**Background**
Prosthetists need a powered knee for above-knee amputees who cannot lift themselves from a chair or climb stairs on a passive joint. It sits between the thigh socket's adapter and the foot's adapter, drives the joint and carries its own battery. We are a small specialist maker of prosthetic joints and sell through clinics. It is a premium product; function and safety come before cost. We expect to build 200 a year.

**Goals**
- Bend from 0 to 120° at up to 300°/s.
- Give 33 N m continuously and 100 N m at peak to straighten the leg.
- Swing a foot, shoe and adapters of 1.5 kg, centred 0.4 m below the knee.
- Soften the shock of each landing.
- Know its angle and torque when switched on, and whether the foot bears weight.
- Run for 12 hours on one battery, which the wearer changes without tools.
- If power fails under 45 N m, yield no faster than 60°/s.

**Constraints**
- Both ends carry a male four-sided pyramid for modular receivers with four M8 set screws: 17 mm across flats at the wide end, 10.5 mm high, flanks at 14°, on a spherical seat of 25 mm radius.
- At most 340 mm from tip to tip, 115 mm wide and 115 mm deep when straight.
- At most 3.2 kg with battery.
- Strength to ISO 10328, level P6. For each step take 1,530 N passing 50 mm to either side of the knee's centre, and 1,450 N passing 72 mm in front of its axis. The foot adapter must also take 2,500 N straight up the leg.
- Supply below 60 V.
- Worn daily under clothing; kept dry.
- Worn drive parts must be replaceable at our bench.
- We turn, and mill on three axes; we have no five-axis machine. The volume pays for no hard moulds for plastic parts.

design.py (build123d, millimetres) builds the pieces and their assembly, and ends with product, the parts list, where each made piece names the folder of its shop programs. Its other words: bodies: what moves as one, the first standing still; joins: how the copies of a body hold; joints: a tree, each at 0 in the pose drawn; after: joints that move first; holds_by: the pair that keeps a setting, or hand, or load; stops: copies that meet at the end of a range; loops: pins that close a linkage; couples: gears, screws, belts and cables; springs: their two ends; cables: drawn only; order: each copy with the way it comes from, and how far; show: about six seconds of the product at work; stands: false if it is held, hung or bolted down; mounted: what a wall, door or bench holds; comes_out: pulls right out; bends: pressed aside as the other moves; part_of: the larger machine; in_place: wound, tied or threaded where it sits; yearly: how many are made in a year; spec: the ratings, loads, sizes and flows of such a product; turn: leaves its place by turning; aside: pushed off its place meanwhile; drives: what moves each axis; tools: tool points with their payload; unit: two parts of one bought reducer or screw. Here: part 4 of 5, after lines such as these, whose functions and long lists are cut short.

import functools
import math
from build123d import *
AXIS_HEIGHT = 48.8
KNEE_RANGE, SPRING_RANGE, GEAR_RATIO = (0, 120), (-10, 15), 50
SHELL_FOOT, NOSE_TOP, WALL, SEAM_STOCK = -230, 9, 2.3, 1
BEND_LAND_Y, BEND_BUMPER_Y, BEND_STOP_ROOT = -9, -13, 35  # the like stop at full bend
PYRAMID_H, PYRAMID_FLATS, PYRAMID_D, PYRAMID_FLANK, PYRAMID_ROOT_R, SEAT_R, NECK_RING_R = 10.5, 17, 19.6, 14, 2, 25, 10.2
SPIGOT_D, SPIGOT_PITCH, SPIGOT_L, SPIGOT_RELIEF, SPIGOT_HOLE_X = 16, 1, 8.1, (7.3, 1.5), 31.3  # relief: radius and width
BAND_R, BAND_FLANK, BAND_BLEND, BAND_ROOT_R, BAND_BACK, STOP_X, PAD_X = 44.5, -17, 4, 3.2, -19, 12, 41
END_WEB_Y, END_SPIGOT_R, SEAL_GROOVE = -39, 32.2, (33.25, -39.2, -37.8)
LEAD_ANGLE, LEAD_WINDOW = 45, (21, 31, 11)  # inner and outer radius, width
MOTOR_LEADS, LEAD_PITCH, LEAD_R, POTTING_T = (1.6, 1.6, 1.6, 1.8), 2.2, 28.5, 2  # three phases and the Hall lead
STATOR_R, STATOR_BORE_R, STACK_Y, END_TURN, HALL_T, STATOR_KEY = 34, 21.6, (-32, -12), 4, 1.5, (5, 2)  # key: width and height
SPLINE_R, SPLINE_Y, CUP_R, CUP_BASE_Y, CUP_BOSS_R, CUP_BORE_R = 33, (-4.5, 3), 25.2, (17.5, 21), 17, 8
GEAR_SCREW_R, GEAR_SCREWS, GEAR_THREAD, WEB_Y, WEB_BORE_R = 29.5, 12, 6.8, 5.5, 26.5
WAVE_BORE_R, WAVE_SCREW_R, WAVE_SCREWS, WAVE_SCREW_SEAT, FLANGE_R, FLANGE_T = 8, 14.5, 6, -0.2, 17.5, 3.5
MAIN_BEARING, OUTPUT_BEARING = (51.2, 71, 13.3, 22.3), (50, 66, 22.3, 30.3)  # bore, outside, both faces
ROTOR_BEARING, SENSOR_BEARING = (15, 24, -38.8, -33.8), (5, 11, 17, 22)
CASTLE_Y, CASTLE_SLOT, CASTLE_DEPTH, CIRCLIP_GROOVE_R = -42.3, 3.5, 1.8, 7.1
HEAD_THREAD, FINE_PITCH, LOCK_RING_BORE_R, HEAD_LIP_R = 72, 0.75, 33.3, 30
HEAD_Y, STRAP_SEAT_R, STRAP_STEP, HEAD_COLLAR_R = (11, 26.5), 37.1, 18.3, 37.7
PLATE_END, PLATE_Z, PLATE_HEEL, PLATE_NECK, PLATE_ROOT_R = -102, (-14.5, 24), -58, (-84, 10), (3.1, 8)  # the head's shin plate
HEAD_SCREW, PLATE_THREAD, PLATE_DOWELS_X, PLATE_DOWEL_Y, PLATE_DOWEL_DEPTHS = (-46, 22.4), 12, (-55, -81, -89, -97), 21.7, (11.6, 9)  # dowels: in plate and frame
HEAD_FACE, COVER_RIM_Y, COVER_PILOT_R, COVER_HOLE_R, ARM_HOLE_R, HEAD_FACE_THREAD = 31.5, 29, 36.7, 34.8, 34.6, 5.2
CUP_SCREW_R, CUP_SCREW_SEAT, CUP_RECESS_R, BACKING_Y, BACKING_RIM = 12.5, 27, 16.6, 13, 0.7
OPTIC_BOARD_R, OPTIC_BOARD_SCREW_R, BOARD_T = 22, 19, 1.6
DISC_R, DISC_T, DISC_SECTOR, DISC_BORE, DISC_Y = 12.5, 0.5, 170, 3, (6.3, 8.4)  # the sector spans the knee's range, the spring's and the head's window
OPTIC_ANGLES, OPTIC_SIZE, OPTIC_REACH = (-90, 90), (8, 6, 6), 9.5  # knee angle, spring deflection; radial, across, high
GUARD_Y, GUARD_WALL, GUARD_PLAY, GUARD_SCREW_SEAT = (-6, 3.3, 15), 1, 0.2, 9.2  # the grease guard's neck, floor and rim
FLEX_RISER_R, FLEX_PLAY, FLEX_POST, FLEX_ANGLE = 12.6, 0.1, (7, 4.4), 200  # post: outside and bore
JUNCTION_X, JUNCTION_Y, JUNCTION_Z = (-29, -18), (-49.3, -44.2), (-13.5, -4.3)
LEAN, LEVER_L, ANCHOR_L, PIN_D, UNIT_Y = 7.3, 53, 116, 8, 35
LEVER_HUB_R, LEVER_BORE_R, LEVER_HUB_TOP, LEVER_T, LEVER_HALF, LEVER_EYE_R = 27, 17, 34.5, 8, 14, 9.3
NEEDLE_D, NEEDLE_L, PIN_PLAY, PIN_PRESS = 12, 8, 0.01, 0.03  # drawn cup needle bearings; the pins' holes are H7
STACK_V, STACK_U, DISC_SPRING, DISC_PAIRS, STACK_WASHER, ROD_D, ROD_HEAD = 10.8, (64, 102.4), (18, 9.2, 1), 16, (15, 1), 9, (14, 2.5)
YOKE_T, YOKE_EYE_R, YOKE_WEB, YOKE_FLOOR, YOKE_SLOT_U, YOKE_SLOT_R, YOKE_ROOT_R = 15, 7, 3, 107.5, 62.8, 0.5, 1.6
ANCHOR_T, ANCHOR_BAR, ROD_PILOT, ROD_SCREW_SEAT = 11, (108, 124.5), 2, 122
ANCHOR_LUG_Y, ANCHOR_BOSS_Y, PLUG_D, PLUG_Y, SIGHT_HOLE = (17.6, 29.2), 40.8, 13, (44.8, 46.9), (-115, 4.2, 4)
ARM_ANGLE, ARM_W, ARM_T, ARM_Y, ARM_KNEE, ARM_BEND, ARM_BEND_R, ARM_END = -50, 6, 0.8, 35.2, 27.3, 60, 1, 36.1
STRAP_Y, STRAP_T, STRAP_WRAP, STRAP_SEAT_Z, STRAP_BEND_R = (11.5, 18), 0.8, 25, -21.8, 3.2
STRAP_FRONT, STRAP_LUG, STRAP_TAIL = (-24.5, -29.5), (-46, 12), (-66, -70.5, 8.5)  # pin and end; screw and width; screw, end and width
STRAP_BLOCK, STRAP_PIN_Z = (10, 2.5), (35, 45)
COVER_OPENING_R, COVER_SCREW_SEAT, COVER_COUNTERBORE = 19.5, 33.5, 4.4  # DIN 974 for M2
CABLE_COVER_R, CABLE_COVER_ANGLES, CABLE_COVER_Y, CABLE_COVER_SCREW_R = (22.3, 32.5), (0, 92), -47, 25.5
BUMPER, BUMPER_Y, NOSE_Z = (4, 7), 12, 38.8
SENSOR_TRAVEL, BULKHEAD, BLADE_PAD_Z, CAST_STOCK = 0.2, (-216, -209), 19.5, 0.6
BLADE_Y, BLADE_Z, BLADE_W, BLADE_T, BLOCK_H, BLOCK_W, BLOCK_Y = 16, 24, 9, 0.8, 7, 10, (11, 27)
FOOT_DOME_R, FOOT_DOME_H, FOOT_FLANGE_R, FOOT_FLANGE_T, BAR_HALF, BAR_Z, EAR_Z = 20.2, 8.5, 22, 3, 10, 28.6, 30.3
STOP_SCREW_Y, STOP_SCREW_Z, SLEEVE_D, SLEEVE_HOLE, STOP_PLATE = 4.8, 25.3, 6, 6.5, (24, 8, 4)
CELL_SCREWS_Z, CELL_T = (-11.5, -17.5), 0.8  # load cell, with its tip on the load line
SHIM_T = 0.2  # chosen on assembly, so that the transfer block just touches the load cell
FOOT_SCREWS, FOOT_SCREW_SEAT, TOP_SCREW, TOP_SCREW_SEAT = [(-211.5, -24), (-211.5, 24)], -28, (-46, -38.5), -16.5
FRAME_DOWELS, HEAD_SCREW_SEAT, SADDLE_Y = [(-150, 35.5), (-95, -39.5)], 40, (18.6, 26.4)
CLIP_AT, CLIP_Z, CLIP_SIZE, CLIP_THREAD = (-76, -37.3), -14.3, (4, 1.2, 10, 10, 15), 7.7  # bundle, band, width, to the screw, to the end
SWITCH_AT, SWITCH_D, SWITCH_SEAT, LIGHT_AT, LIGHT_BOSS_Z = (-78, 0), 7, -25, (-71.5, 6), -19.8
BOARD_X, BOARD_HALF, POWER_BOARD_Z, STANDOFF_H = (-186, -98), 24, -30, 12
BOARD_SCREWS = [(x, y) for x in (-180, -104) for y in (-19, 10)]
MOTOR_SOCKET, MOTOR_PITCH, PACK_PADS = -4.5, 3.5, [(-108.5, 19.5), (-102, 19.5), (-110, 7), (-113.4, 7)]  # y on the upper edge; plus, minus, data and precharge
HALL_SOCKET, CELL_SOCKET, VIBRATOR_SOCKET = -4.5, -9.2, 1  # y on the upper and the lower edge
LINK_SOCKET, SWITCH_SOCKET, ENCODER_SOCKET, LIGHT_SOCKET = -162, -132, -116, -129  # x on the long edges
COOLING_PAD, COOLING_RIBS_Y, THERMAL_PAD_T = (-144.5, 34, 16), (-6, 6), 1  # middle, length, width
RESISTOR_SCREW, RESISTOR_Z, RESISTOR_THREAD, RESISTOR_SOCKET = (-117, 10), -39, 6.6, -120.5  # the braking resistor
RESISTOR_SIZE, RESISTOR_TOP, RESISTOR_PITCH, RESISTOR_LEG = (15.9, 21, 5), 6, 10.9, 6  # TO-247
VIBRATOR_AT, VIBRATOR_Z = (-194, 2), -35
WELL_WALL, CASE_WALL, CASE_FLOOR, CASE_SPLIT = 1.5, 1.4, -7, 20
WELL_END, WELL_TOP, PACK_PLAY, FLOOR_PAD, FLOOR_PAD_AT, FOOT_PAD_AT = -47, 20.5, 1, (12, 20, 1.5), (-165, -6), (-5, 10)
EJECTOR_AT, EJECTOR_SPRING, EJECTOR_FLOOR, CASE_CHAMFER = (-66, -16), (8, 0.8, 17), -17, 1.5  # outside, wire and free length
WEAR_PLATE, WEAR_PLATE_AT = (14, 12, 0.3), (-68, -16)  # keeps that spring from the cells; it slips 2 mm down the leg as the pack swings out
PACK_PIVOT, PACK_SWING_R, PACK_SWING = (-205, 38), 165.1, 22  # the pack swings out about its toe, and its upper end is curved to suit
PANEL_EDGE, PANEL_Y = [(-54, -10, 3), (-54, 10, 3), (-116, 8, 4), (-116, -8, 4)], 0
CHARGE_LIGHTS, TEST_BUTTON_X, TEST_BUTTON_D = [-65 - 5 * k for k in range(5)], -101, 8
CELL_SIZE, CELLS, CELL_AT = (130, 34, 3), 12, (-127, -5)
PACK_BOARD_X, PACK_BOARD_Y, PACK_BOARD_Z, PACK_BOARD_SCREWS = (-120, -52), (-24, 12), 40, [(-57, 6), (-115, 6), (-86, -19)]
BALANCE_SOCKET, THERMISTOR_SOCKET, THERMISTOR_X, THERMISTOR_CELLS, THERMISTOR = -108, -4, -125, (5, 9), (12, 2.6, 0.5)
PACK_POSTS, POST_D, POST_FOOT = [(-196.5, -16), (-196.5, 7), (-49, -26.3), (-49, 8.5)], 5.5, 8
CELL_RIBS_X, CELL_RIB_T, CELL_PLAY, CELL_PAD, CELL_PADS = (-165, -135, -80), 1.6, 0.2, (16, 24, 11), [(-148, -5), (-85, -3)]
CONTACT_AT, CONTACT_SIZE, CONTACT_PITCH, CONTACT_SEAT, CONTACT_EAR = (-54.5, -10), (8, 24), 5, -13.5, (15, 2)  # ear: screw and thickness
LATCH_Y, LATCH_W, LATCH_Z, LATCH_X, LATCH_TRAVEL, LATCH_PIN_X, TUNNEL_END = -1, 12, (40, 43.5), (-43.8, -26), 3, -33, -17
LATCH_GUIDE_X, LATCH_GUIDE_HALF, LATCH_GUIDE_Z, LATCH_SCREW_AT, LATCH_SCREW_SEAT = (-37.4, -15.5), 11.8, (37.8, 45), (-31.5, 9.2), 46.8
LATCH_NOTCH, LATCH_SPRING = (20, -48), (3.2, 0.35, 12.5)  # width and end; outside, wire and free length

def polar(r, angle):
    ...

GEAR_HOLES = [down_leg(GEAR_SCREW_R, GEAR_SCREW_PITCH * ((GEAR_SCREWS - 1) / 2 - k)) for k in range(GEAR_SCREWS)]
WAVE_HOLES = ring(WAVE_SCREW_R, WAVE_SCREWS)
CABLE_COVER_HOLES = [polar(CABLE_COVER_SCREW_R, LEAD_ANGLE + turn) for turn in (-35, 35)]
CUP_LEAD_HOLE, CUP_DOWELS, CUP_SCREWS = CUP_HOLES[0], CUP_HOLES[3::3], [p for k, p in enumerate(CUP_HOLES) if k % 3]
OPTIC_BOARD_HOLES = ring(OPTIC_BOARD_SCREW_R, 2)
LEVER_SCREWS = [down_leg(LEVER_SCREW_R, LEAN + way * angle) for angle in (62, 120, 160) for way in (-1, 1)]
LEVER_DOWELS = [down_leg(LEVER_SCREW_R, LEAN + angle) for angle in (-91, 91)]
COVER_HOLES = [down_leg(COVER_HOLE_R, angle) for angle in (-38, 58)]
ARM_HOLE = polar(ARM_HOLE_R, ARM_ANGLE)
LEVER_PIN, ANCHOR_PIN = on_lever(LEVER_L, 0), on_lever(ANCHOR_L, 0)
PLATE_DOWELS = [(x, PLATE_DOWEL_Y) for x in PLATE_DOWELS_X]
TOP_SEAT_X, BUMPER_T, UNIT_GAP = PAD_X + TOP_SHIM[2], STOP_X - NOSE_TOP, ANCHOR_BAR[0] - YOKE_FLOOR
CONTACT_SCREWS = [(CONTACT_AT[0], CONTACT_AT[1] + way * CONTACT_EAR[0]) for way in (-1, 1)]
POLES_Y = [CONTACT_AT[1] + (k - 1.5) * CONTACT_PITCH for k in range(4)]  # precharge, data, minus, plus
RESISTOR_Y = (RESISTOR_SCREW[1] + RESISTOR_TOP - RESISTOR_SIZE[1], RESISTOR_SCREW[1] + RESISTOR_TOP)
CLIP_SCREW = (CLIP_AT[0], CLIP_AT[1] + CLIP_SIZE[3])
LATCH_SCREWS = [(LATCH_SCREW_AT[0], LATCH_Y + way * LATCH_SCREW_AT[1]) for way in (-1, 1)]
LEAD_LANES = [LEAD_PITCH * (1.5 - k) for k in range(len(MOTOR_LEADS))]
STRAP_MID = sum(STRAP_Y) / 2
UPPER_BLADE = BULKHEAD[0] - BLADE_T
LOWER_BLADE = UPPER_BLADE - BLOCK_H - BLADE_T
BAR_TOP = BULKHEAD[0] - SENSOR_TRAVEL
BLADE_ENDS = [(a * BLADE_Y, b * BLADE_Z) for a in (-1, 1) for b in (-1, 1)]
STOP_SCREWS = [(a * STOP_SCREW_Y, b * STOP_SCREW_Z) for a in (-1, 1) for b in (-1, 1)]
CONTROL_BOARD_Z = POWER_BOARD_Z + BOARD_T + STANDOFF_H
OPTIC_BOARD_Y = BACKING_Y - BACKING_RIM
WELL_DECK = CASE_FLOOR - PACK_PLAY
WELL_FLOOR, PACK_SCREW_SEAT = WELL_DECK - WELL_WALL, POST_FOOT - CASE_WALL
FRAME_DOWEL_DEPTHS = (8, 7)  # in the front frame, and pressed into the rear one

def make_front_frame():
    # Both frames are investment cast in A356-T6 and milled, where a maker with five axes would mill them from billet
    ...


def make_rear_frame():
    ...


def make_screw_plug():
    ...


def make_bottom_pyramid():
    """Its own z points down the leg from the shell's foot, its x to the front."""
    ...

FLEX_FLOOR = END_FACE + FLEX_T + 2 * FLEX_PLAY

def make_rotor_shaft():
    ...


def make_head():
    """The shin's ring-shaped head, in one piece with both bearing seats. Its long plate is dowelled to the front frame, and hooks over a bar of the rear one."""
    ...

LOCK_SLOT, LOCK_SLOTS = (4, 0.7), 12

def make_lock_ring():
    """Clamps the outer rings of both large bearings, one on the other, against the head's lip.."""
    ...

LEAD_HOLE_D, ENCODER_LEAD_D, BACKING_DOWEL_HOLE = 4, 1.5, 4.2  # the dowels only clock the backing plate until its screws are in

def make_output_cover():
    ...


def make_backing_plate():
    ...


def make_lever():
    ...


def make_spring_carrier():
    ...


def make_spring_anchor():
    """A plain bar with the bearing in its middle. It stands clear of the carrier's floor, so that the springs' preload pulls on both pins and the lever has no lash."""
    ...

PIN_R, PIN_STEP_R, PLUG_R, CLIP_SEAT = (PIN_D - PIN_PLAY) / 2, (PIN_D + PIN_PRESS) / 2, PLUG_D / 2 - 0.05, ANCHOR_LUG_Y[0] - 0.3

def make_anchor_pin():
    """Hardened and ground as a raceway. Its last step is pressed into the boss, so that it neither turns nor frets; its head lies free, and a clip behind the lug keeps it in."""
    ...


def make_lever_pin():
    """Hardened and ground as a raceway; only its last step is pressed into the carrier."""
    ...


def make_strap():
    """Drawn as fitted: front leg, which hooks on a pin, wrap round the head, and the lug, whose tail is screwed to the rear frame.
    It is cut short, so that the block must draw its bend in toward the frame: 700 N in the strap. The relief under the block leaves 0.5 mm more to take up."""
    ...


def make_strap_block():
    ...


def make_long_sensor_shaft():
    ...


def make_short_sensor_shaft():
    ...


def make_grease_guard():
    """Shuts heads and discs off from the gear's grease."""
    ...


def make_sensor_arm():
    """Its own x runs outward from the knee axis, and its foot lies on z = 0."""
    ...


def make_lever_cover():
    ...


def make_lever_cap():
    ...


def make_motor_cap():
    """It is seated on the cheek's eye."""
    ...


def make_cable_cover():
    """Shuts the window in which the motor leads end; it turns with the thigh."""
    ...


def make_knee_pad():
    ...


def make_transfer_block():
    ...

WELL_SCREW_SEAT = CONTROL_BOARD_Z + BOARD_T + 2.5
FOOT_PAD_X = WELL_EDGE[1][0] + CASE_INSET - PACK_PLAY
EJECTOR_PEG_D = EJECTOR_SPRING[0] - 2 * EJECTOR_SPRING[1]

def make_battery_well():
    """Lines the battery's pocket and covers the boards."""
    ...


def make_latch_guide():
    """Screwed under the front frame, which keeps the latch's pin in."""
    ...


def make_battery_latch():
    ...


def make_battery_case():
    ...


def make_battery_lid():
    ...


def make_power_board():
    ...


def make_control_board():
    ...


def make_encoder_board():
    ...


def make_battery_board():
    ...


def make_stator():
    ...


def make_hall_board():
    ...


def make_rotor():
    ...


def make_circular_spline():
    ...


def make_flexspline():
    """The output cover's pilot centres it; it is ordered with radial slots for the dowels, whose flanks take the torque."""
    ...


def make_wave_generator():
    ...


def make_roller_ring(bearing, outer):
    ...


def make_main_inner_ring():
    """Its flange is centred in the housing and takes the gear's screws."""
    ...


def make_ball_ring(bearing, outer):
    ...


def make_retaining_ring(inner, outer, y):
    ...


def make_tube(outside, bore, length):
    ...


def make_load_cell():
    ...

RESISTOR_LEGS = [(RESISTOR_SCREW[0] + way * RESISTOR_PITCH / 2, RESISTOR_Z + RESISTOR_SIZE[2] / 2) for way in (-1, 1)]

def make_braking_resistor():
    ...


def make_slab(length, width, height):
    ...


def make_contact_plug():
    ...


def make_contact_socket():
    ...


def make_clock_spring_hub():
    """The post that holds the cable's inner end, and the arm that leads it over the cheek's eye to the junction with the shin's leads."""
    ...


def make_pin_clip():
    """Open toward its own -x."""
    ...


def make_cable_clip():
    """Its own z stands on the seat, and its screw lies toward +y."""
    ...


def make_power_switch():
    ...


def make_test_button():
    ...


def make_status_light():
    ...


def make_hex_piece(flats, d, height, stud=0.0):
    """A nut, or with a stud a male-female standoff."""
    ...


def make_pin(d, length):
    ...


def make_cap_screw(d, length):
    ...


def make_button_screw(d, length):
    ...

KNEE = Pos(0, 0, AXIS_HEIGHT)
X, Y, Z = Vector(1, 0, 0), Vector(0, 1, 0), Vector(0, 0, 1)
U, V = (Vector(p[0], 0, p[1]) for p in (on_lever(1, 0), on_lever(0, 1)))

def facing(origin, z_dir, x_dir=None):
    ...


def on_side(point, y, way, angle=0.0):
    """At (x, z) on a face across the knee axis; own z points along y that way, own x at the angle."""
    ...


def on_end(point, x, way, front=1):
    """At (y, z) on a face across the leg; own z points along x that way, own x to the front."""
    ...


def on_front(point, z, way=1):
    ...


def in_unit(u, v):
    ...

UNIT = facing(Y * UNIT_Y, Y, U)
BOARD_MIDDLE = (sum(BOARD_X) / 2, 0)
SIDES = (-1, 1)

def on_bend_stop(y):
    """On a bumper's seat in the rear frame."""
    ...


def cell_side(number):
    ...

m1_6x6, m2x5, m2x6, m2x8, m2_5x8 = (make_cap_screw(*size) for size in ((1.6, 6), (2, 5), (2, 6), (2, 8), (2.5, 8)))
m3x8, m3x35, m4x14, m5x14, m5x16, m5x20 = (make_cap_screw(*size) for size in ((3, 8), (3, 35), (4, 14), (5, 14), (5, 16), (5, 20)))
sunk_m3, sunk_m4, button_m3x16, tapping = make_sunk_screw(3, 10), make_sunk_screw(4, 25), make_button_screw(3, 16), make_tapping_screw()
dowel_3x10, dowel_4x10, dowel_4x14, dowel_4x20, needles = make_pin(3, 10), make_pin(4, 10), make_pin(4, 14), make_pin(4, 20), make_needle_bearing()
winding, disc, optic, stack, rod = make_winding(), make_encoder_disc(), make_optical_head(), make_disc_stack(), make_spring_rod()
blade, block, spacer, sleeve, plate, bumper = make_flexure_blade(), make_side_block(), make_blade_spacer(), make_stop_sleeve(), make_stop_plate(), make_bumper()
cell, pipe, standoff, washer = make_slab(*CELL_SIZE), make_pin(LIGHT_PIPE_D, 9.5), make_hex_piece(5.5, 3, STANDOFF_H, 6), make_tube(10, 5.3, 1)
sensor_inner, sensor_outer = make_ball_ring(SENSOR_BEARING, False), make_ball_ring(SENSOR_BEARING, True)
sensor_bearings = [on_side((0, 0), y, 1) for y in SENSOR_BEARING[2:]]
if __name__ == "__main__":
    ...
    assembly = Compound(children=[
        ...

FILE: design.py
        KNEE * make_clock_spring_hub(),  # Clock spring hub-1
        KNEE * make_cable_cover(),  # Cable cover-1
        *[on_side(p, CABLE_COVER_Y + 2.2, -1) * m2x5 for p in CABLE_COVER_HOLES],  # Cable cover screw
        KNEE * make_stator(),  # Stator-1
        *[on_side((0, 0), y, way) * winding for y, way in zip(STACK_Y, SIDES)],  # Winding
        KNEE * make_hall_board(),  # Hall board-1
        KNEE * make_rotor(),  # Rotor-1
        KNEE * make_rotor_shaft(),  # Rotor shaft-1
        on_side((0, 0), ROTOR_BEARING[2], 1) * make_ball_ring(ROTOR_BEARING, False),  # Rotor bearing inner ring-1
        on_side((0, 0), ROTOR_BEARING[2], 1) * make_ball_ring(ROTOR_BEARING, True),  # Rotor bearing outer ring-1
        KNEE * make_retaining_ring(CIRCLIP_GROOVE_R, 8.8, ROTOR_BEARING[2]),  # Shaft circlip-1
        KNEE * make_circular_spline(),  # Circular spline-1
        *[on_side(p, SPLINE_Y[0], -1) * button_m3x16 for p in GEAR_HOLES],  # Gear screw
        KNEE * make_wave_generator(),  # Wave generator-1
        *[on_side(p, WAVE_SCREW_SEAT, 1) * m2_5x8 for p in WAVE_HOLES],  # Wave generator screw
        KNEE * make_flexspline(),  # Flexspline-1
        KNEE * make_backing_plate(),  # Backing plate-1
        KNEE * make_output_cover(),  # Output cover-1
        *[on_side(p, CUP_SCREW_SEAT, 1) * m4x14 for p in CUP_SCREWS],  # Cup screw
        *[on_side(p, BACKING_Y, 1) * dowel_4x14 for p in CUP_DOWELS],  # Cup dowel
        on_side(CUP_LEAD_HOLE, BACKING_Y, 1) * make_tube(LEAD_HOLE_D, ENCODER_LEAD_D, CUP_SCREW_SEAT - BACKING_Y),  # Lead sleeve-1
        KNEE * make_main_inner_ring(),  # Main bearing inner ring-1
        KNEE * make_roller_ring(MAIN_BEARING, True),  # Main bearing outer ring-1
        KNEE * make_roller_ring(OUTPUT_BEARING, False),  # Output bearing inner ring-1
        KNEE * make_roller_ring(OUTPUT_BEARING, True),  # Output bearing outer ring-1
        KNEE * make_head(),  # Head-1
        KNEE * make_lock_ring(),  # Lock ring-1
        KNEE * make_long_sensor_shaft(),  # Long sensor shaft-1
        KNEE * make_short_sensor_shaft(),  # Short sensor shaft-1
        *[place * sensor_inner for place in sensor_bearings],  # Sensor bearing inner ring
        *[place * sensor_outer for place in sensor_bearings],  # Sensor bearing outer ring
        on_side((0, 0), DISC_Y[0], 1, OPTIC_ANGLES[0] + KNEE_RANGE[1] / 2) * disc,  # Encoder disc-1
        on_side((0, 0), DISC_Y[1], 1, OPTIC_ANGLES[1]) * disc,  # Encoder disc-2
        on_side((0, 0), OPTIC_BOARD_Y, -1) * make_encoder_board(),  # Encoder board-1
        KNEE * make_grease_guard(),  # Grease guard-1
        *[on_side(p, GUARD_SCREW_SEAT, -1) * m2x6 for p in OPTIC_BOARD_HOLES],  # Encoder board screw
        *[on_side(polar(OPTIC_REACH, angle), OPTIC_BOARD_Y - BOARD_T, -1, angle) * optic for angle in OPTIC_ANGLES],  # Optical head
        on_side((0, 0), HEAD_FACE, 1, ARM_ANGLE) * make_sensor_arm(),  # Sensor arm-1
        on_side((0, 0), ARM_Y + ARM_T, 1) * m2x5,  # Sensor arm screw-1
        on_side(ARM_HOLE, HEAD_FACE + ARM_T, 1) * make_cap_screw(1.6, 4),  # Sensor arm foot screw-1
        KNEE * make_lever(),  # Lever-1
        *[on_side(p, LEVER_HUB_TOP, 1) * sunk_m3 for p in LEVER_SCREWS],  # Lever screw
        *[on_side(p, LEVER_HUB_TOP, -1) * dowel_4x10 for p in LEVER_DOWELS],  # Lever dowel
        *[on_side(p, UNIT_Y - NEEDLE_L / 2, 1) * needles for p in (LEVER_PIN, ANCHOR_PIN)],  # Needle bearing
        on_side(LEVER_PIN, UNIT_Y - YOKE_T / 2, 1) * make_lever_pin(),  # Lever pin-1
        UNIT * make_spring_carrier(),  # Spring carrier-1
        UNIT * make_spring_anchor(),  # Spring anchor-1
        *[facing(in_unit(STACK_U[0], way * STACK_V), U, Y) * stack for way in SIDES],  # Spring stack
        *[facing(in_unit(STACK_U[0], way * STACK_V), U, Y) * rod for way in SIDES],  # Spring rod
        *[facing(in_unit(ROD_SCREW_SEAT, way * STACK_V), U, Y) * m5x20 for way in SIDES],  # Spring rod screw
        on_side(ANCHOR_PIN, PLUG_Y[0], 1) * make_anchor_pin(),  # Anchor pin-1
        on_side(ANCHOR_PIN, CLIP_SEAT, -1, 90) * make_pin_clip(),  # Anchor pin clip-1
        KNEE * make_lever_cover(),  # Lever cover-1
        *[on_side(p, COVER_SCREW_SEAT, 1) * m2x6 for p in COVER_HOLES],  # Lever cover screw
        KNEE * make_lever_cap(),  # Lever cap-1
        KNEE * make_motor_cap(),  # Motor cap-1
        KNEE * make_strap(),  # Strap-1
        on_front((STRAP_LUG[0], STRAP_MID), STRAP_SEAT_Z - STRAP_T, -1) * make_strap_block(),  # Strap block-1
        on_front((STRAP_LUG[0], STRAP_MID), STRAP_SEAT_Z - STRAP_T - STRAP_BLOCK[1], -1) * make_button_screw(4, 12),  # Strap block screw-1
        on_front((STRAP_FRONT[0], STRAP_MID), STRAP_PIN_Z[0]) * dowel_3x10,  # Strap pin-1
        on_front((STRAP_TAIL[0], STRAP_MID), STRAP_SEAT_Z - STRAP_T, -1) * make_button_screw(3, 8),  # Strap screw-1
        KNEE * make_front_frame(),  # Front frame-1
        KNEE * make_rear_frame(),  # Rear frame-1
        *[on_front(p, -FRAME_DOWEL_DEPTHS[1]) * dowel_4x14 for p in FRAME_DOWELS],  # Frame dowel
        *[on_front(p, FOOT_SCREW_SEAT, -1) * m3x35 for p in FOOT_SCREWS],  # Foot frame screw
        on_front(TOP_SCREW, TOP_SCREW_SEAT, -1) * make_cap_screw(3, 40),  # Top frame screw-1
        on_front(HEAD_SCREW, HEAD_SCREW_SEAT) * make_cap_screw(4, 25),  # Head screw-1
        *[on_front(p, PLATE_Z[1] + PLATE_DOWEL_DEPTHS[1], -1) * dowel_4x20 for p in PLATE_DOWELS],  # Head dowel
        on_front(CLIP_AT, CLIP_Z) * make_cable_clip(),  # Cable clip-1
        on_front(CLIP_SCREW, CLIP_Z + 2 * CLIP_SIZE[1]) * make_button_screw(4, 8),  # Cable clip screw-1
        KNEE * make_screw_plug(),  # Screw plug-1
        KNEE * make_knee_pad(),  # Knee pad-1
        *[on_end((way * BUMPER_Y, NOSE_Z + BUMPER[0] / 2), NOSE_TOP, 1) * bumper for way in SIDES],  # Bumper
        *[on_bend_stop(BEND_BUMPER_Y) * bumper],  # Bumper
        on_end((0, 0), SHELL_FOOT, -1) * make_bottom_pyramid(),  # Bottom pyramid-1
        *[on_end((way * BLADE_Y, 0), x, 1) * blade for x in (LOWER_BLADE, UPPER_BLADE) for way in SIDES],  # Flexure blade
        *[on_end((way * BLADE_Y, 0), LOWER_BLADE + BLADE_T, 1, -way) * block for way in SIDES],  # Side block
        *[on_end((way * BLADE_Y, 0), BULKHEAD[0], 1) * washer for way in SIDES],  # Block washer
        *[on_end((way * BLADE_Y, 0), BULKHEAD[0] + 1, 1) * m5x14 for way in SIDES],  # Block screw
        *[on_end(p, LOWER_BLADE + BLADE_T, 1) * spacer for p in BLADE_ENDS],  # Blade spacer
        *[on_end(p, LOWER_BLADE, -1) * m5x16 for p in BLADE_ENDS],  # Blade screw
        *[on_end(p, BAR_TOP, 1) * sleeve for p in STOP_SCREWS],  # Stop sleeve

        *[on_end((0, way * STOP_SCREW_Z), BULKHEAD[1], 1) * plate for way in SIDES],  # Stop plate
        *[on_end(p, SHELL_FOOT, -1) * sunk_m4 for p in STOP_SCREWS],  # Stop screw
        on_end((0, 0), BAR_TOP, 1) * make_tube(8, 4.1, SHIM_T),  # Shim-1
        on_end((0, 0), BAR_TOP + SHIM_T, 1) * make_transfer_block(),  # Transfer block-1
        KNEE * make_load_cell(),  # Load cell-1
        *[on_end((0, z), BULKHEAD[1] + CELL_T, 1) * make_cap_screw(3, 6) for z in CELL_SCREWS_Z],  # Load cell screw
        on_front((COOLING_PAD[0], 0), POWER_BOARD_Z - THERMAL_PAD_T) * make_slab(*COOLING_PAD[1:], THERMAL_PAD_T),  # Thermal pad-1
        KNEE * make_braking_resistor(),  # Braking resistor-1
        on_front(RESISTOR_SCREW, RESISTOR_Z + RESISTOR_SIZE[2]) * make_button_screw(3, 10),  # Resistor screw-1
        on_front(BOARD_MIDDLE, POWER_BOARD_Z) * make_power_board(),  # Power board-1
        *[on_front(p, POWER_BOARD_Z + BOARD_T) * standoff for p in BOARD_SCREWS],  # Standoff
        on_front(BOARD_MIDDLE, CONTROL_BOARD_Z) * make_control_board(),  # Control board-1
        on_front(SWITCH_AT, SWITCH_SEAT, -1) * make_power_switch(),  # Power switch-1
        on_front(SWITCH_AT, SWITCH_SEAT + 4) * make_hex_piece(9, SWITCH_D, 2),  # Switch nut-1
        on_front(LIGHT_AT, LIGHT_BOSS_Z + 1, -1) * make_status_light(),  # Status light-1
        on_front(VIBRATOR_AT, VIBRATOR_Z) * make_pin(10, 3),  # Vibrator-1
        KNEE * make_battery_well(),  # Battery well-1
        *[on_front(p, WELL_SCREW_SEAT) * m3x8 for p in BOARD_SCREWS],  # Well screw
        *[place * make_slab(*FLOOR_PAD) for place in (on_end(FOOT_PAD_AT, FOOT_PAD_X, 1), on_front(FLOOR_PAD_AT, WELL_DECK))],  # Floor pad
        on_front(EJECTOR_AT, EJECTOR_FLOOR) * make_tube(EJECTOR_SPRING[0], EJECTOR_PEG_D, CASE_FLOOR - WEAR_PLATE[2] - EJECTOR_FLOOR),  # Ejector spring-1
        KNEE * make_contact_plug(),  # Contact plug-1
        *[on_front(p, CONTACT_SEAT + CONTACT_EAR[1]) * make_button_screw(3, 6) for p in CONTACT_SCREWS],  # Contact plug screw
        KNEE * make_latch_guide(),  # Latch guide-1
        *[on_front(p, LATCH_SCREW_SEAT) * tapping for p in LATCH_SCREWS],  # Latch guide screw
        KNEE * make_battery_latch(),  # Battery latch-1
        on_end((LATCH_Y, sum(LATCH_Z) / 2), LATCH_X[1], 1) * make_tube(LATCH_SPRING[0], LATCH_SPRING[0] - 2 * LATCH_SPRING[1], TUNNEL_END - LATCH_X[1]),  # Latch spring-1
        on_front((LATCH_PIN_X, LATCH_Y), LATCH_GUIDE_Z[1] - 0.1, -1) * make_pin(2, 6),  # Latch pin-1
        KNEE * make_battery_case(),  # Battery case-1
        on_front(WEAR_PLATE_AT, CASE_FLOOR, -1) * make_slab(*WEAR_PLATE),  # Wear plate-1
        KNEE * make_battery_lid(),  # Battery lid-1
        *[on_front(CELL_AT, CASE_FLOOR + CASE_WALL + k * CELL_SIZE[2]) * cell for k in range(CELLS)],  # Cell
        *[on_front(p, PACK_BOARD_Z, -1) * make_slab(*CELL_PAD) for p in CELL_PADS],  # Cell pad
        *[facing(cell_side(number), -Y, X) * make_slab(*THERMISTOR) for number in THERMISTOR_CELLS],  # Cell thermistor
        *[on_front(p, PACK_SCREW_SEAT, -1) * tapping for p in PACK_POSTS],  # Battery case screw
        KNEE * make_contact_socket(),  # Contact socket-1
        on_front((0, 0), PACK_BOARD_Z) * make_battery_board(),  # Battery board-1
        *[on_front(p, PACK_BOARD_Z, -1) * tapping for p in PACK_BOARD_SCREWS],  # Battery board screw
        on_front((TEST_BUTTON_X, PANEL_Y), PACK_BOARD_Z + BOARD_T) * make_test_button(),  # Test button-1
        *[on_front((x, PANEL_Y), PACK_BOARD_Z + 3) * pipe for x in CHARGE_LIGHTS],  # Light pipe
    ])


# ---------------------------------------------------------------- product

def at(x, y, z):
    """A point of the knee frame in the product's coordinates."""
    return [round(x, 3), round(y, 3), round(z + AXIS_HEIGHT, 3)]


def at_side(point, y):
    return at(point[0], y, point[1])


def way_of(vector):
    return [round(v, 4) for v in Vector(vector).normalized()]


def copies(name, count):
    return [f"{name}-{k + 1}" for k in range(count)]


def one(*names):
    return [f"{name}-1" for name in names]


def made(folder, material, finish, **more):
    return {"folder": folder, "material": material, "finish": finish, **more}


def bought(name, material, finish, grams, **more):
    return {"bought": name, "material": material, "finish": finish, "grams": grams, **more}


def dowel(d, length):
    return bought(f"hardened dowel pin {d} m6 x {length}, steel, ISO 8734", "hardened steel, 60 HRC", "ground steel", round(0.00617 * d * d * length, 1))


def thread(male, d, pitch, start, end):
    return {"male": male, "d": d, "pitch": pitch, "from": list(start), "to": list(end)}


def put(names, source, travel, **more):
    return {"put": one(names) if isinstance(names, str) else names, "from": way_of(source), "travel": travel, **more}


def put_by(names, *moves):
    return {"put": one(names) if isinstance(names, str) else names, "path": [[round(v, 3) for v in move] for move in moves]}


def lead(d, colour, *stretches):
    """A cable through points of the knee frame, given as (body, point, point, ...) for each stretch."""
    points = [(body, Vector(p)) for body, *some in stretches for p in some]
    ways = [(points[min(k + 1, len(points) - 1)][1] - p).normalized() + (p - points[max(k - 1, 0)][1]).normalized() if 0 < k < len(points) - 1 else
            points[min(k + 1, len(points) - 1)][1] - points[max(k - 1, 0)][1] for k, (_, p) in enumerate(points)]
    return {"d": d, "finish": f"{colour} plastic", "through": [[body, at(*p), way_of(way)] for (body, p), way in zip(points, ways)]}


def stator_lead(d, colour, aside):
    """From the stator through the potting to the clock spring's pad."""
    x, z, _ = Vector(LEAD_R, aside).rotate(Axis.Z, LEAD_ANGLE)
    return lead(d, colour, ("thigh", *((x, y, z) for y in (STACK_Y[0] - END_TURN - HALL_T, END_WEB_Y - POTTING_T / 2, FLEX_FLOOR - FLEX_PLAY))))


def motor_lead(d, colour, lane, end):
    """From the clock spring's junction down the flare to the clip; lane counts from the seam."""
    z = JUNCTION_Z[1] - 1.3 - LEAD_PITCH * lane
    bundle = (CLIP_AT[1] + (0.75, -0.75)[lane % 2], CLIP_Z + CLIP_SIZE[1] + CLIP_SIZE[0] / 2 + (0.75, -0.75)[lane // 2])
    return lead(d, colour, ("shin", (JUNCTION_X[0], -46.5, z), (-35, -46, z), (-46, -44.4, z), (-58, -40, z / 2 - 5.5), *((CLIP_AT[0] + x, *bundle) for x in (7, 4, -4, -6)),
                            (-86.5, bundle[0] + 3, bundle[1] - 1.5), *end))


def pack_lead(d, colour, pole, pad):
    """From a pole of the contact plug, over the frame's floor, to its pad on the power board; the plug comes soldered to the board."""
    (x, y), side, z = pad, CONTACT_AT[0] - CONTACT_SIZE[0] / 2, CONTACT_SEAT + 1.5
    if d > 2:
        way = (side - 3, pole + 1.5, z), (-68, pole + 9, z), (-80, pole + 18, z - 0.5), (-92, y, -18), (x + 3, y, -22.5)
    else:  # the thin ones pass between the ejector and the switch, and inside the standoff
        lane = (pole - CONTACT_AT[1]) / 4
        way = (side - 1.2, pole + 3, z), (-60, lane - 8.5, z), (-66, lane - 6.3, z), (-80, lane - 6.3, z), (-92, lane + 2, -18), (-105, lane + 5.5, -21), (x + 1, y - 1, -24)
    return lead(d, colour, ("shin", (side, pole, z), *way, (x, y, BOARD_TOP)))


MOTOR = "frameless torque motor, made to order, 68 x 20, bore 22, 48 V, 1.25 N m, peak 3.5 N m at 23 A, Hall sensors and thermistor"
GEAR = "strain wave reducer, made to order, cup component set of size 20, 66 across, 50 to 1, 33 N m, repeated peak 73 N m, momentary 127 N m"
MAIN = "crossed roller bearing, made to order, 51.2 x 71 x 9 with a tapped flange, full complement of 5 mm rollers, sealed, static 13 kN"
OUTPUT = "slim crossed roller bearing 50 x 66 x 8, full complement, sealed, static 9.8 kN"
# Two strips of 105 micron rolled copper for each phase and one strip of signal tracks lie loose on each other. 120 degrees wind their 97 mm by a third of a turn: 0.11 % of strain.
CLOCK_SPRING = "flat cable clock spring, made to order, 3 cores of 0.7 mm2 for 9 A, peak 25 A, and 7 signal cores, 60 V, 150 degrees, 10 million cycles"
ALLOY, STEEL, SILVER, DARK = "aluminium 7075-T6", "alloy steel 42CrMo4", "#c3c4ca paint", "#38383c paint"
KNEE_AXIS = [0, -1, 0]  # bending is positive
BOARD_TOP = POWER_BOARD_Z + BOARD_T
POWER_PLUG_Z, CONTROL_PLUG_Z = BOARD_TOP + 2, CONTROL_BOARD_Z + BOARD_T + 2
# Screws are of class 10.9 or better, and every thread in metal goes in with a medium thread locker.
FASTENERS = {"Top set screw": "ISO4026 M4x10", "End ring screw": "ISO4762 M1.6x6", "Bearing cap screw": "ISO4762 M2x8", "Sensor shaft screw": "ISO4762 M2x6", "Cable cover screw": "ISO4762 M2x5", "Gear screw": "ISO7380 M3x16",
             "Wave generator screw": "ISO4762 M2.5x8", "Cup screw": "ISO4762 M4x14", "Encoder board screw": "ISO4762 M2x6", "Sensor arm screw": "ISO4762 M2x5", "Sensor arm foot screw": "ISO4762 M1.6x4",
             "Lever screw": "ISO10642 M3x10", "Resistor screw": "ISO7380 M3x10", "Contact plug screw": "ISO7380 M3x6",
             "Spring rod screw": "ISO4762 M5x20", "Lever cover screw": "ISO4762 M2x6", "Strap block screw": "ISO7380 M4x12", "Strap screw": "ISO7380 M3x8", "Cable clip screw": "ISO7380 M4x8",
             "Foot frame screw": "ISO4762 M3x35", "Top frame screw": "ISO4762 M3x40", "Head screw": "ISO4762 M4x25", "Block washer": "ISO7089 M5",
             "Block screw": "ISO4762 M5x14", "Blade screw": "ISO4762 M5x16", "Stop screw": "ISO10642 M4x25", "Load cell screw": "ISO4762 M3x6", "Well screw": "ISO4762 M3x8", "Latch pin": "ISO2338 2x6",
             "Latch guide screw": "TAPPING 2.2x6.5", "Battery board screw": "TAPPING 2.2x6.5", "Battery case screw": "TAPPING 2.2x6.5", "Rotor bearing inner ring": "BEARING 6802",
             "Rotor bearing outer ring": "BEARING 6802", "Sensor bearing inner ring": "BEARING 685", "Sensor bearing outer ring": "BEARING 685", "End seal": "ORING 66.5x1"}
DOWELS = {"Cup dowel": (4, 14), "Lever dowel": (4, 10), "Head dowel": (4, 20), "Cheek dowel": (4, 20), "Frame dowel": (4, 14), "Strap pin": (3, 10)}
REAR, FRONT = ((1, 3), (2, 4))  # the copies of blade screw, stop screw and stop sleeve in each frame
PACK_HINGE, PACK_OUT = at(PACK_PIVOT[0], 0, PACK_PIVOT[1]), X.rotate(Axis.Y, -PACK_SWING)

product = {
    "name": "Powered prosthetic knee",
    "yearly": 200,
    "part_of": "above-knee leg prosthesis",
    "pieces": {
        "Housing": made("housing", ALLOY, "anodised aluminium", threads=[thread(False, SPIGOT_D, SPIGOT_PITCH, (PAD_X, 0, 0), (SPIGOT_HOLE_X + 1.5 * SPIGOT_PITCH, 0, 0))]),
        "Top pyramid": made("top_pyramid", "stainless steel 420", "stainless steel", threads=[thread(True, SPIGOT_D, SPIGOT_PITCH, (0, 0, -SPIGOT_RELIEF[1]), (0, 0, -SPIGOT_L))]),
        "Top shim": made("top_shim", "stainless spring steel 301", "stainless steel"),
        "End ring": made("end_ring", ALLOY, "anodised aluminium"),
        "Bearing cap": made("bearing_cap", ALLOY, "anodised aluminium"),
        "Cheek": made("cheek", STEEL, "nickel"),
        "Cable cover": made("cable_cover", "PA12", "#262629 paint"),
        "Rotor shaft": made("rotor_shaft", "stainless steel 303", "stainless steel"),
        "Backing plate": made("backing_plate", "stainless steel 303", "stainless steel"),
        "Output cover": made("output_cover", STEEL, "phosphated, dark grey"),
        "Head": made("head", STEEL, "nickel", threads=[thread(False, HEAD_THREAD, FINE_PITCH, (0, HEAD_Y[0], 0), (0, MAIN_BEARING[2], 0))]),
        "Lock ring": made("lock_ring", STEEL, "phosphated, dark grey", threads=[thread(True, HEAD_THREAD, FINE_PITCH, (0, HEAD_Y[0] + LOCK_SLOT[1], 0), (0, MAIN_BEARING[2] - 0.3, 0))]),
        "Grease guard": made("grease_guard", "PA12", "black plastic"),
        "Long sensor shaft": made("long_sensor_shaft", "stainless steel 303", "stainless steel"),
        "Short sensor shaft": made("short_sensor_shaft", "stainless steel 303", "stainless steel"),
        "Sensor arm": made("sensor_arm", "stainless steel 304", "stainless steel"),
        "Lever": made("lever", ALLOY, "anodised aluminium"),
        "Spring carrier": made("spring_carrier", STEEL, "phosphated, dark grey"),
        "Spring anchor": made("spring_anchor", STEEL, "phosphated, dark grey"),
        "Spring rod": made("spring_rod", STEEL, "blackened steel"),
        "Anchor pin": made("anchor_pin", "bearing steel 100Cr6", "nickel"),
        "Lever pin": made("lever_pin", "bearing steel 100Cr6", "ground steel"),
        "Lever cover": made("lever_cover", ALLOY, "anodised aluminium"),
        "Lever cap": made("lever_cap", "PA12", DARK),
        "Motor cap": made("motor_cap", "PA12", DARK),
        "Strap": made("strap", "stainless spring steel 301", "stainless steel", flexible=True),
        "Strap block": made("strap_block", "stainless steel 304", "stainless steel"),
        "Front frame": made("front_frame", "aluminium A356", SILVER),
        "Rear frame": made("rear_frame", "aluminium A356", SILVER),
        "Screw plug": made("screw_plug", "PA12", SILVER),
        "Knee pad": made("knee_pad", "rubber EPDM", "#3c3c40 rubber"),
        "Bumper": made("bumper", "rubber NBR", "black rubber"),
        "Bottom pyramid": made("bottom_pyramid", "stainless steel 420", "stainless steel"),
        "Flexure blade": made("flexure_blade", "stainless spring steel 301", "stainless steel", flexible=True),
        "Side block": made("side_block", "stainless steel 303", "stainless steel"),
        "Blade spacer": made("blade_spacer", "stainless steel 303", "stainless steel"),
        "Stop sleeve": made("stop_sleeve", "stainless steel 303", "stainless steel"),
        "Stop plate": made("stop_plate", "stainless steel 304", "stainless steel"),
        "Transfer block": made("transfer_block", "stainless steel 303", "stainless steel"),
        "Power board": made("power_board", "FR4", "green"),
        "Control board": made("control_board", "FR4", "green"),
        "Encoder board": made("encoder_board", "FR4", "green"),
        "Battery board": made("battery_board", "FR4", "green"),
        "Battery well": made("battery_well", "PA12", "black plastic"),
        "Latch guide": made("latch_guide", "PA12", "black plastic"),
        "Battery latch": made("battery_latch", ALLOY, "anodised aluminium"),
        "Latch spring": made("latch_spring", "stainless steel 304", "stainless steel"),
        "Ejector spring": made("ejector_spring", "stainless steel 304", "stainless steel"),
        "Wear plate": made("wear_plate", "stainless steel 304", "stainless steel"),
        "Battery case": made("battery_case", "PA12", DARK),
        "Battery lid": made("battery_lid", "PA12", DARK),
        "Stator": bought(MOTOR, "laminated silicon steel", "steel", 200),
        "Winding": bought(MOTOR, "copper, potted", "copper", 55),
        "Hall board": bought(MOTOR, "glass-epoxy board", "green", 4),
        "Rotor": bought(MOTOR, "steel ring with neodymium magnets", "nickel", 150),
        "Circular spline": bought(GEAR, "ductile iron", "grey steel", 72),
        "Flexspline": bought(GEAR, "alloy steel", "bright steel", 45),
        "Wave generator": bought(GEAR, "bearing steel", "bright steel", 70),
        "Main bearing inner ring": bought(MAIN, "bearing steel", "ground steel", 128, threads=[thread(False, 3, 0.5, (x, WEB_Y, z), (x, WEB_Y + GEAR_THREAD, z)) for x, z in GEAR_HOLES]),
        "Main bearing outer ring": bought(MAIN, "bearing steel", "ground steel", 57),
        "Output bearing inner ring": bought(OUTPUT, "bearing steel", "ground steel", 42),
        "Output bearing outer ring": bought(OUTPUT, "bearing steel", "ground steel", 38),
        "Needle bearing": bought("drawn cup needle bearing HN0808, 8 x 12 x 8, full complement, greased, dynamic 5 kN, static 6.7 kN", "case-hardened steel", "bright steel", 3),
        "Cheek bush": bought("wrapped composite bush 35 x 39, cut to 5 long", "steel, bronze and PTFE", "bronze", 8.5),
        "Clock spring coil": bought(CLOCK_SPRING, "copper in polyimide", "amber plastic", 2.5),
        "Clock spring hub": bought(CLOCK_SPRING, "copper in PBT", "black plastic", 1.5),
        "Anchor pin clip": bought("retaining washer DIN 6799, size 6", "spring steel", "blackened steel", 0.25, flexible=True),
        "Shaft circlip": bought("external spiral circlip 15 x 0.95", "spring steel", "blackened steel", 0.6, flexible=True),
        "Spring stack": bought("disc spring stack, 32 shot-peened discs DIN 2093 A 18 x 9.2 x 1 nested in pairs, one hard washer, free 39.4 long, 2500 N at 4.8", "spring steel 51CrV4", "phosphated, dark grey", 48),
        "Encoder disc": bought(f"etched absolute code disc 25 x 0.5, bore 3, a sector of {DISC_SECTOR} degrees", "stainless steel", "stainless steel", 0.8),
        "Optical head": bought("slotted absolute optical encoder head, serial output, 3.3 V 15 mA", "polycarbonate", "black plastic", 0.5),
        "Braking resistor": bought("thick film power resistor TO-247, 15 ohm, 100 W, insulated back", "ceramic, epoxy", "black plastic", 4),
        "Cell thermistor": bought("film thermistor NTC 10 kilohm, 12 x 2.6 x 0.5, with leads", "polyimide", "amber plastic", 0.05),
        "Load cell": bought("thin beam load cell 24 x 7 x 0.8, full bridge 1 kilohm, 0.25 mm at 50 N", "stainless spring steel", "stainless steel", 1.2, flexible=True),
        "Shim": bought("shim ring 4 x 8 x 0.2, DIN 988", "steel", "bright steel", 0.06),
        "Lead potting": bought("silicone potting compound", "silicone", "black rubber", 0.2),
        "Lead sleeve": bought("silicone tube 4 x 1.5, 14 long", "silicone", "black rubber", 0.2),
        "Cable clip": bought("nylon P-clip for a bundle of 4, 10 wide, for M4", "PA66", "black plastic", 0.6),
        "Floor pad": bought("self-adhesive foam pad 12 x 20 x 1.5", "EPDM foam", "black rubber", 0.06),
        "Thermal pad": bought("thermal gap pad 34 x 16 x 1, 3 W/mK", "silicone", "blue rubber", 1.5),
        "Standoff": bought("hexagon standoff M3 x 12, stud 6", "brass", "nickel", 2.6, threads=[thread(True, 3, 0.5, (0, 0, 0), (0, 0, -6)), thread(False, 3, 0.5, (0, 0, STANDOFF_H), (0, 0, 6))]),
        "Power switch": bought("sealed latching push button M7, 60 V 0.5 A", "brass, plastic", "grey plastic", 2, threads=[thread(True, SWITCH_D, 0.75, (0, 0, 0), (0, 0, -7.5))]),
        "Switch nut": bought("panel nut M7 x 0.75", "brass", "nickel", 0.5, threads=[thread(False, SWITCH_D, 0.75, (0, 0, 0), (0, 0, 2))]),
        "Status light": {"bought": "LED 3", "finish": "green plastic"},  # red and green in one body, by the current's direction
        "Vibrator": bought("coin vibration motor 10 x 3, 3 V 70 mA", "steel", "nickel", 1),
        "Contact plug": bought("blade battery plug with screw ears, 4 poles, two of them lagging, 60 V 30 A", "PBT, gilded copper alloy", "black plastic", 4),
        "Contact socket": bought("blade battery socket, 4 poles, 60 V 30 A", "PBT, gilded copper alloy", "black plastic", 4),
        "Cell": bought("high-rate lithium pouch cell 3 x 34 x 130, 3.7 V, 1.3 Ah, 26 A", "lithium polymer in foil", "aluminium", 33),
        "Cell pad": bought("self-adhesive foam pad 16 x 24 x 11", "EPDM foam", "black rubber", 0.7),
        "Test button": bought("tact switch 6 x 6 with round cap 8", "plastic", "#46464a plastic", 0.6),
        "Light pipe": bought("light pipe 2 x 9.5", "polycarbonate", "clear", 0.04),
        **{name: dowel(*size) for name, size in DOWELS.items()},
        **{name: {"bought": standard} for name, standard in FASTENERS.items()},
    },
    "bodies": {
        "thigh": one("Housing"),
        "rotor": [*one("Rotor shaft", "Rotor", "Wave generator", "Rotor bearing inner ring", "Shaft circlip"), *copies("Wave generator screw", WAVE_SCREWS)],
        "output": [*one("Flexspline", "Output cover", "Backing plate", "Output bearing inner ring", "Encoder board", "Grease guard", "Lever", "Needle bearing", "Lead sleeve"), *copies("Cup screw", 6),
                   *copies("Cup dowel", 2), *copies("Sensor bearing outer ring", 2), *copies("Encoder board screw", 2), *copies("Optical head", 2), *copies("Lever screw", 6), *copies("Lever dowel", 2)],
        "shin": [*one("Front frame", "Rear frame", "Head", "Lock ring", "Main bearing outer ring", "Output bearing outer ring", "Short sensor shaft", "Sensor arm", "Sensor arm screw", "Sensor arm foot screw",
                      "Cheek", "Cheek bush", "Clock spring hub", "Anchor pin clip",
                      "Anchor pin", "Head screw", "Lever cover", "Lever cap", "Motor cap", "Strap", "Strap pin", "Strap block", "Strap block screw", "Strap screw", "Top frame screw", "Screw plug", "Knee pad",
                      "Load cell", "Thermal pad", "Braking resistor", "Resistor screw", "Power board", "Control board", "Power switch", "Switch nut", "Status light", "Vibrator", "Cable clip",
                      "Cable clip screw", "Battery well", "Ejector spring", "Contact plug", "Latch guide", "Latch spring", "Latch pin"), "Encoder disc-2", *copies("Head dowel", 4), *copies("Bumper", 3),
                 *(copy for name in ("Sensor bearing inner ring", "Lever cover screw", "Frame dowel", "Cheek dowel", "Foot frame screw", "Load cell screw", "Floor pad", "Contact plug screw", "Latch guide screw")
                   for copy in copies(name, 2)),
                 *(copy for name in ("Blade spacer", "Blade screw", "Standoff", "Well screw") for copy in copies(name, 4))],
        "spring carrier": one("Spring carrier", "Lever pin"),
        "spring anchor": [*one("Spring anchor"), *copies("Spring rod", 2), *copies("Spring stack", 2), *copies("Spring rod screw", 2), "Needle bearing-2"],
        "foot": [*one("Bottom pyramid", "Transfer block", "Shim"), *(copy for name in ("Side block", "Block washer", "Block screw", "Stop plate") for copy in copies(name, 2)),
                 *(copy for name in ("Flexure blade", "Stop sleeve", "Stop screw") for copy in copies(name, 4))],
        "latch": one("Battery latch"),
        "battery": [*one("Battery case", "Wear plate", "Battery lid", "Contact socket", "Battery board", "Test button"), *copies("Cell", CELLS), *copies("Battery board screw", 3), *copies("Light pipe", 5),
                    *copies("Cell pad", 2), *copies("Cell thermistor", 2), *copies("Battery case screw", 4)],
    },
    # The main bearing and the cheek's bush, 64 mm apart, carry the thigh. With the 1530 N of ISO 10328 P6 50 mm beside the leg's axis, the bush gets 1.6 kN (9 MPa) and the main bearing 14 N m of tilt.
    # The main bearing is 0.02 tight in the head. The other rings listed as pressed sit line to line against a shoulder, and the lock ring, cap, circlip, lever or sensor arm keeps them there
    # Both caps, the clock spring and the screw plug are stuck on with a silicone that peels off for service.
    "joins": [
        ["Rotor-1", "Rotor shaft-1", "glue"], ["Rotor bearing inner ring-1", "Rotor shaft-1", "press"], ["Rotor bearing outer ring-1", "End ring-1", "press"], ["Shaft circlip-1", "Rotor shaft-1", "snap"],
        ["Main bearing outer ring-1", "Head-1", "press"], ["Output bearing outer ring-1", "Head-1", "press"], ["Output bearing inner ring-1", "Output cover-1", "press"],
        *([copy, "Output cover-1", join] for name, join in (("Sensor bearing outer ring", "glue"), ("Cup dowel", "press"), ("Lever dowel", "press")) for copy in copies(name, 2)),
        *([copy, "Short sensor shaft-1", "press"] for copy in copies("Sensor bearing inner ring", 2)),
        ["Encoder disc-1", "Long sensor shaft-1", "glue"], ["Encoder disc-2", "Short sensor shaft-1", "glue"],
        *([copy, "Encoder board-1", "solder"] for copy in copies("Optical head", 2)),
        ["Lead potting-1", "End ring-1", "glue"], ["Lead sleeve-1", "Output cover-1", "glue"],
        ["Needle bearing-1", "Lever-1", "press"], ["Needle bearing-2", "Spring anchor-1", "press"], ["Lever pin-1", "Spring carrier-1", "press"],
        *([copy, "Front frame-1", "press"] for copy in [*one("Anchor pin", "Strap pin"), *copies("Head dowel", 4), *copies("Cheek dowel", 2)]), ["Anchor pin clip-1", "Anchor pin-1", "snap"],
        ["Cheek bush-1", "Cheek-1", "press"], ["Clock spring hub-1", "Cheek-1", "glue"], ["Motor cap-1", "Cheek-1", "glue"], ["Clock spring coil-1", "End ring-1", "glue"],
        *([copy, "Rear frame-1", "press"] for copy in copies("Frame dowel", 2)),
        ["Lever cap-1", "Lever cover-1", "glue"], *([copy, "Front frame-1", "glue"] for copy in [*one("Knee pad", "Screw plug"), *copies("Bumper", 2)]),
        ["Transfer block-1", "Bottom pyramid-1", "glue"], *([copy, "Rear frame-1", "glue"] for copy in [*one("Status light", "Thermal pad", "Vibrator"), "Bumper-3"]),
        *([copy, "Battery well-1", "glue"] for copy in copies("Floor pad", 2)), ["Ejector spring-1", "Battery well-1", "glue"],
        ["Cell pad-1", "Battery lid-1", "glue"], ["Cell pad-2", "Battery board-1", "glue"], ["Contact socket-1", "Battery case-1", "glue"], ["Wear plate-1", "Battery case-1", "glue"], ["Test button-1", "Battery board-1", "solder"],
        *([copy, "Battery lid-1", "glue"] for copy in copies("Light pipe", 5)), *([copy, f"Cell-{number}", "glue"] for copy, number in zip(copies("Cell thermistor", 2), THERMISTOR_CELLS)),
    ],

    "joints": [
        {"name": "knee", "type": "hinge", "on": "thigh", "moves": "output", "at": at(0, 0, 0), "axis": KNEE_AXIS, "range": list(KNEE_RANGE)},
        {"name": "rotor", "type": "hinge", "on": "thigh", "moves": "rotor", "at": at(0, 0, 0), "axis": KNEE_AXIS},
        {"name": "spring", "type": "hinge", "on": "output", "moves": "shin", "at": at(0, 0, 0), "axis": KNEE_AXIS, "range": list(SPRING_RANGE), "after": {"knee": 30}},
        {"name": "lever pin", "type": "hinge", "on": "output", "moves": "spring carrier", "at": at_side(LEVER_PIN, UNIT_Y), "axis": KNEE_AXIS},
        {"name": "spring stroke", "type": "slide", "on": "spring carrier", "moves": "spring anchor", "at": at(*in_unit(YOKE_FLOOR, 0)), "axis": way_of(U), "range": [-UNIT_GAP, 3.3]},
        {"name": "ground sensor", "type": "slide", "on": "shin", "moves": "foot", "at": at(UPPER_BLADE, 0, 0), "axis": [1, 0, 0], "range": [0, SENSOR_TRAVEL]},
        {"name": "latch", "type": "slide", "on": "shin", "moves": "latch", "at": at(LATCH_PIN_X, LATCH_Y, LATCH_Z[0]), "axis": [1, 0, 0], "range": [0, LATCH_TRAVEL]},
        {"name": "battery", "type": "turn-slide", "on": "shin", "moves": "battery", "at": PACK_HINGE, "axis": way_of(PACK_OUT), "about": KNEE_AXIS, "range": {"turn": [0, PACK_SWING], "slide": [0, 170]},
         "comes_out": True, "after": {"latch": LATCH_TRAVEL, "battery.turn": PACK_SWING}, "holds_by": one("Battery latch", "Battery lid")},
    ],
    "loops": [{"between": ["spring anchor", "shin"], "at": at_side(ANCHOR_PIN, UNIT_Y), "axis": KNEE_AXIS}],
    "couples": [{"follows": "rotor", "drive": "knee", "ratio": -GEAR_RATIO, "between": ["Wave generator-1", "Flexspline-1"], "unit": True}],
    "stops": [{"joint": "knee", "at": end, "between": ["Housing-1", bumper]} for end, bumper in zip(KNEE_RANGE, ("Bumper-1", "Bumper-3"))]
    + [{"joint": "spring", "at": end, "between": ["Lever-1", frame]} for end, frame in zip(SPRING_RANGE, one("Rear frame", "Front frame"))]
    + [{"joint": "ground sensor", "at": 0, "between": ["Stop plate-1", "Rear frame-1"]}, {"joint": "ground sensor", "at": SENSOR_TRAVEL, "between": ["Bottom pyramid-1", "Front frame-1"]}]
    + [{"joint": "latch", "at": end, "between": ["Battery latch-1", "Latch pin-1"]} for end in (0, LATCH_TRAVEL)],
    # The stacks pull with 1.1 kN at rest. Either way the lever turns, it pulls them further: 4.4 kN and 107 N m at 15 degrees, 44 N m at -10; then the frames' pads take over.
    # The ejector presses the pack against the latch with 16 N, and lifts its upper end by 6 mm when the latch is drawn.
    "springs": [*({"copy": copy, "from": ["spring anchor", at(*in_unit(STACK_U[0], way * STACK_V))], "to": ["spring carrier", at(*in_unit(STACK_U[1], way * STACK_V))]} for copy, way in zip(copies("Spring stack", 2), SIDES)),
                {"copy": "Latch spring-1", "from": ["latch", at(LATCH_X[1], LATCH_Y, sum(LATCH_Z) / 2)], "to": ["shin", at(TUNNEL_END, LATCH_Y, sum(LATCH_Z) / 2)]},
                {"copy": "Ejector spring-1", "from": ["shin", at(*EJECTOR_AT, EJECTOR_FLOOR)], "to": ["battery", at(*EJECTOR_AT, CASE_FLOOR - WEAR_PLATE[2])]}],
    "bends": [["Load cell-1", "Transfer block-1"], *([f"Flexure blade-{1 + k // 2}", spacer] for k, spacer in enumerate(copies("Blade spacer", 4))),
              *([f"Flexure blade-{k}", frame] for k in (3, 4) for frame in one("Front frame", "Rear frame"))],
    # 3.5 N m x 50 x 0.75 would give 131 N m. The driver holds each step to the gear's 73, allows 100 to catch a stumble, and 39 to bend the knee. 2500 rpm give 300 degrees a second.
    # Without power the shorted phases damp the knee: it yields under 49 N m at 15 to 50 degrees a second.
    "drives": [{"joint": "knee", "by": ["Stator-1", "Rotor-1"], "rated": 33, "peak": 100, "speed": 300, "brake": False}],
    "tools": [{"on": "Bottom pyramid-1", "at": at(SHELL_FOOT - FOOT_DOME_H - PYRAMID_H, 0, 0), "payload_kg": 1.5}],  # adapters, foot and shoe in swing
    # Supply: twelve cells in series, 50.4 V, 25 A, through the battery board's switch, the blade contacts and the power board's 30 A fuse and surge diode. The pack is charged off the leg.
    #   As the pack goes in, a leading blade first fills the bridge's capacitors through 11 ohms.
    #   50.4 V: three-phase bridge on the power board -> motor, by three phase leads (23 A peak), which cross the knee with the Hall lead in the clock spring.
    #       Above 54 V a chopper -> braking resistor on the rear frame, by two leads (3.6 A): it takes what a full or tripped pack refuses.
    #   12 V, 0.3 A: converter on the power board, enabled by the power switch -> gate drivers. The knee has no other stop button.
    #       Whenever this rail is down, three transistors that are fed by the bus, or by the turning motor itself, short the phases.
    #   3.3 V, 0.2 A: converter on the control board, fed by the board link -> processor, inertial sensor, radio, buzzer;
    #       Hall sensors and thermistor (Hall lead), both optical heads (encoder lead), load cell, status light and vibrator (a lead each).
    #   In the pack: cell taps and two thermistors -> monitor; its data leave through an optocoupler.
    "cables": [
        *(stator_lead(*sizes) for sizes in zip(MOTOR_LEADS, ("yellow", "blue", "white", "grey"), LEAD_LANES)),
        *(motor_lead(1.6, colour, lane, [(-88.5, -27 + lane, -16), (-88.5, y - 7, -23), (-91.5, y - 1.5, -25.3), (BOARD_X[1] - 1, y, BOARD_TOP + 2.6)])
          for lane, colour in enumerate(("yellow", "blue", "white")) for y in [MOTOR_SOCKET + (lane - 1) * MOTOR_PITCH]),
        motor_lead(1.8, "grey", 3, [(-88.5, -27, -13.5), (-88.5, HALL_SOCKET - 7, CONTROL_PLUG_Z), (-91.5, HALL_SOCKET - 1.5, CONTROL_PLUG_Z), (BOARD_X[1] - 1, HALL_SOCKET, CONTROL_PLUG_Z)]),
        lead(ENCODER_LEAD_D, "grey", ("output", *((CUP_LEAD_HOLE[0], y, CUP_LEAD_HOLE[1]) for y in (OPTIC_BOARD_Y, 21, 27, 31)), (-8.5, 35.8, -12.8), (-14, 35.7, -15.4), (-20, 35.5, -15.7)),
             ("shin", (-26, 35.5, -15.9), (-32, 35, -16.8), (-41, 32, -17), (-54, 31.8, -16), (-60.5, 31.6, -15.8), (-63.5, 28.5, -16.6), (-67.5, 24.5, -17.2), (-82, 23, -15), (-104, 30, CONTROL_PLUG_Z),
              (ENCODER_SOCKET + 2, 30, CONTROL_PLUG_Z), (ENCODER_SOCKET, BOARD_HALF - 1, CONTROL_PLUG_Z))),
        *(lead(1.2, "white", ("shin", (x, RESISTOR_Y[0] - RESISTOR_LEG, z), (x, RESISTOR_Y[0] - RESISTOR_LEG - 3, z), (RESISTOR_SOCKET + way, -25, z + 0.5),
                              (RESISTOR_SOCKET + way, -30.5, (z + BOARD_TOP + 1) / 2), (RESISTOR_SOCKET + way, -27, BOARD_TOP + 1), (RESISTOR_SOCKET + way, 1 - BOARD_HALF, BOARD_TOP + 1)))
          for way, (x, z) in zip(SIDES, RESISTOR_LEGS)),
        *(pack_lead(d, colour, pole, pad) for d, colour, pole, pad in zip((2.2, 2.2, 1, 1), ("red", "black", "green", "orange"), POLES_Y[::-1], PACK_PADS)),
        lead(1, "grey", ("shin", *((LINK_SOCKET, -BOARD_HALF - out, z) for out, z in ((-1, POWER_PLUG_Z), (4, POWER_PLUG_Z + 1), (8, (POWER_PLUG_Z + CONTROL_PLUG_Z) / 2), (4, CONTROL_PLUG_Z - 1), (-1, CONTROL_PLUG_Z))))),
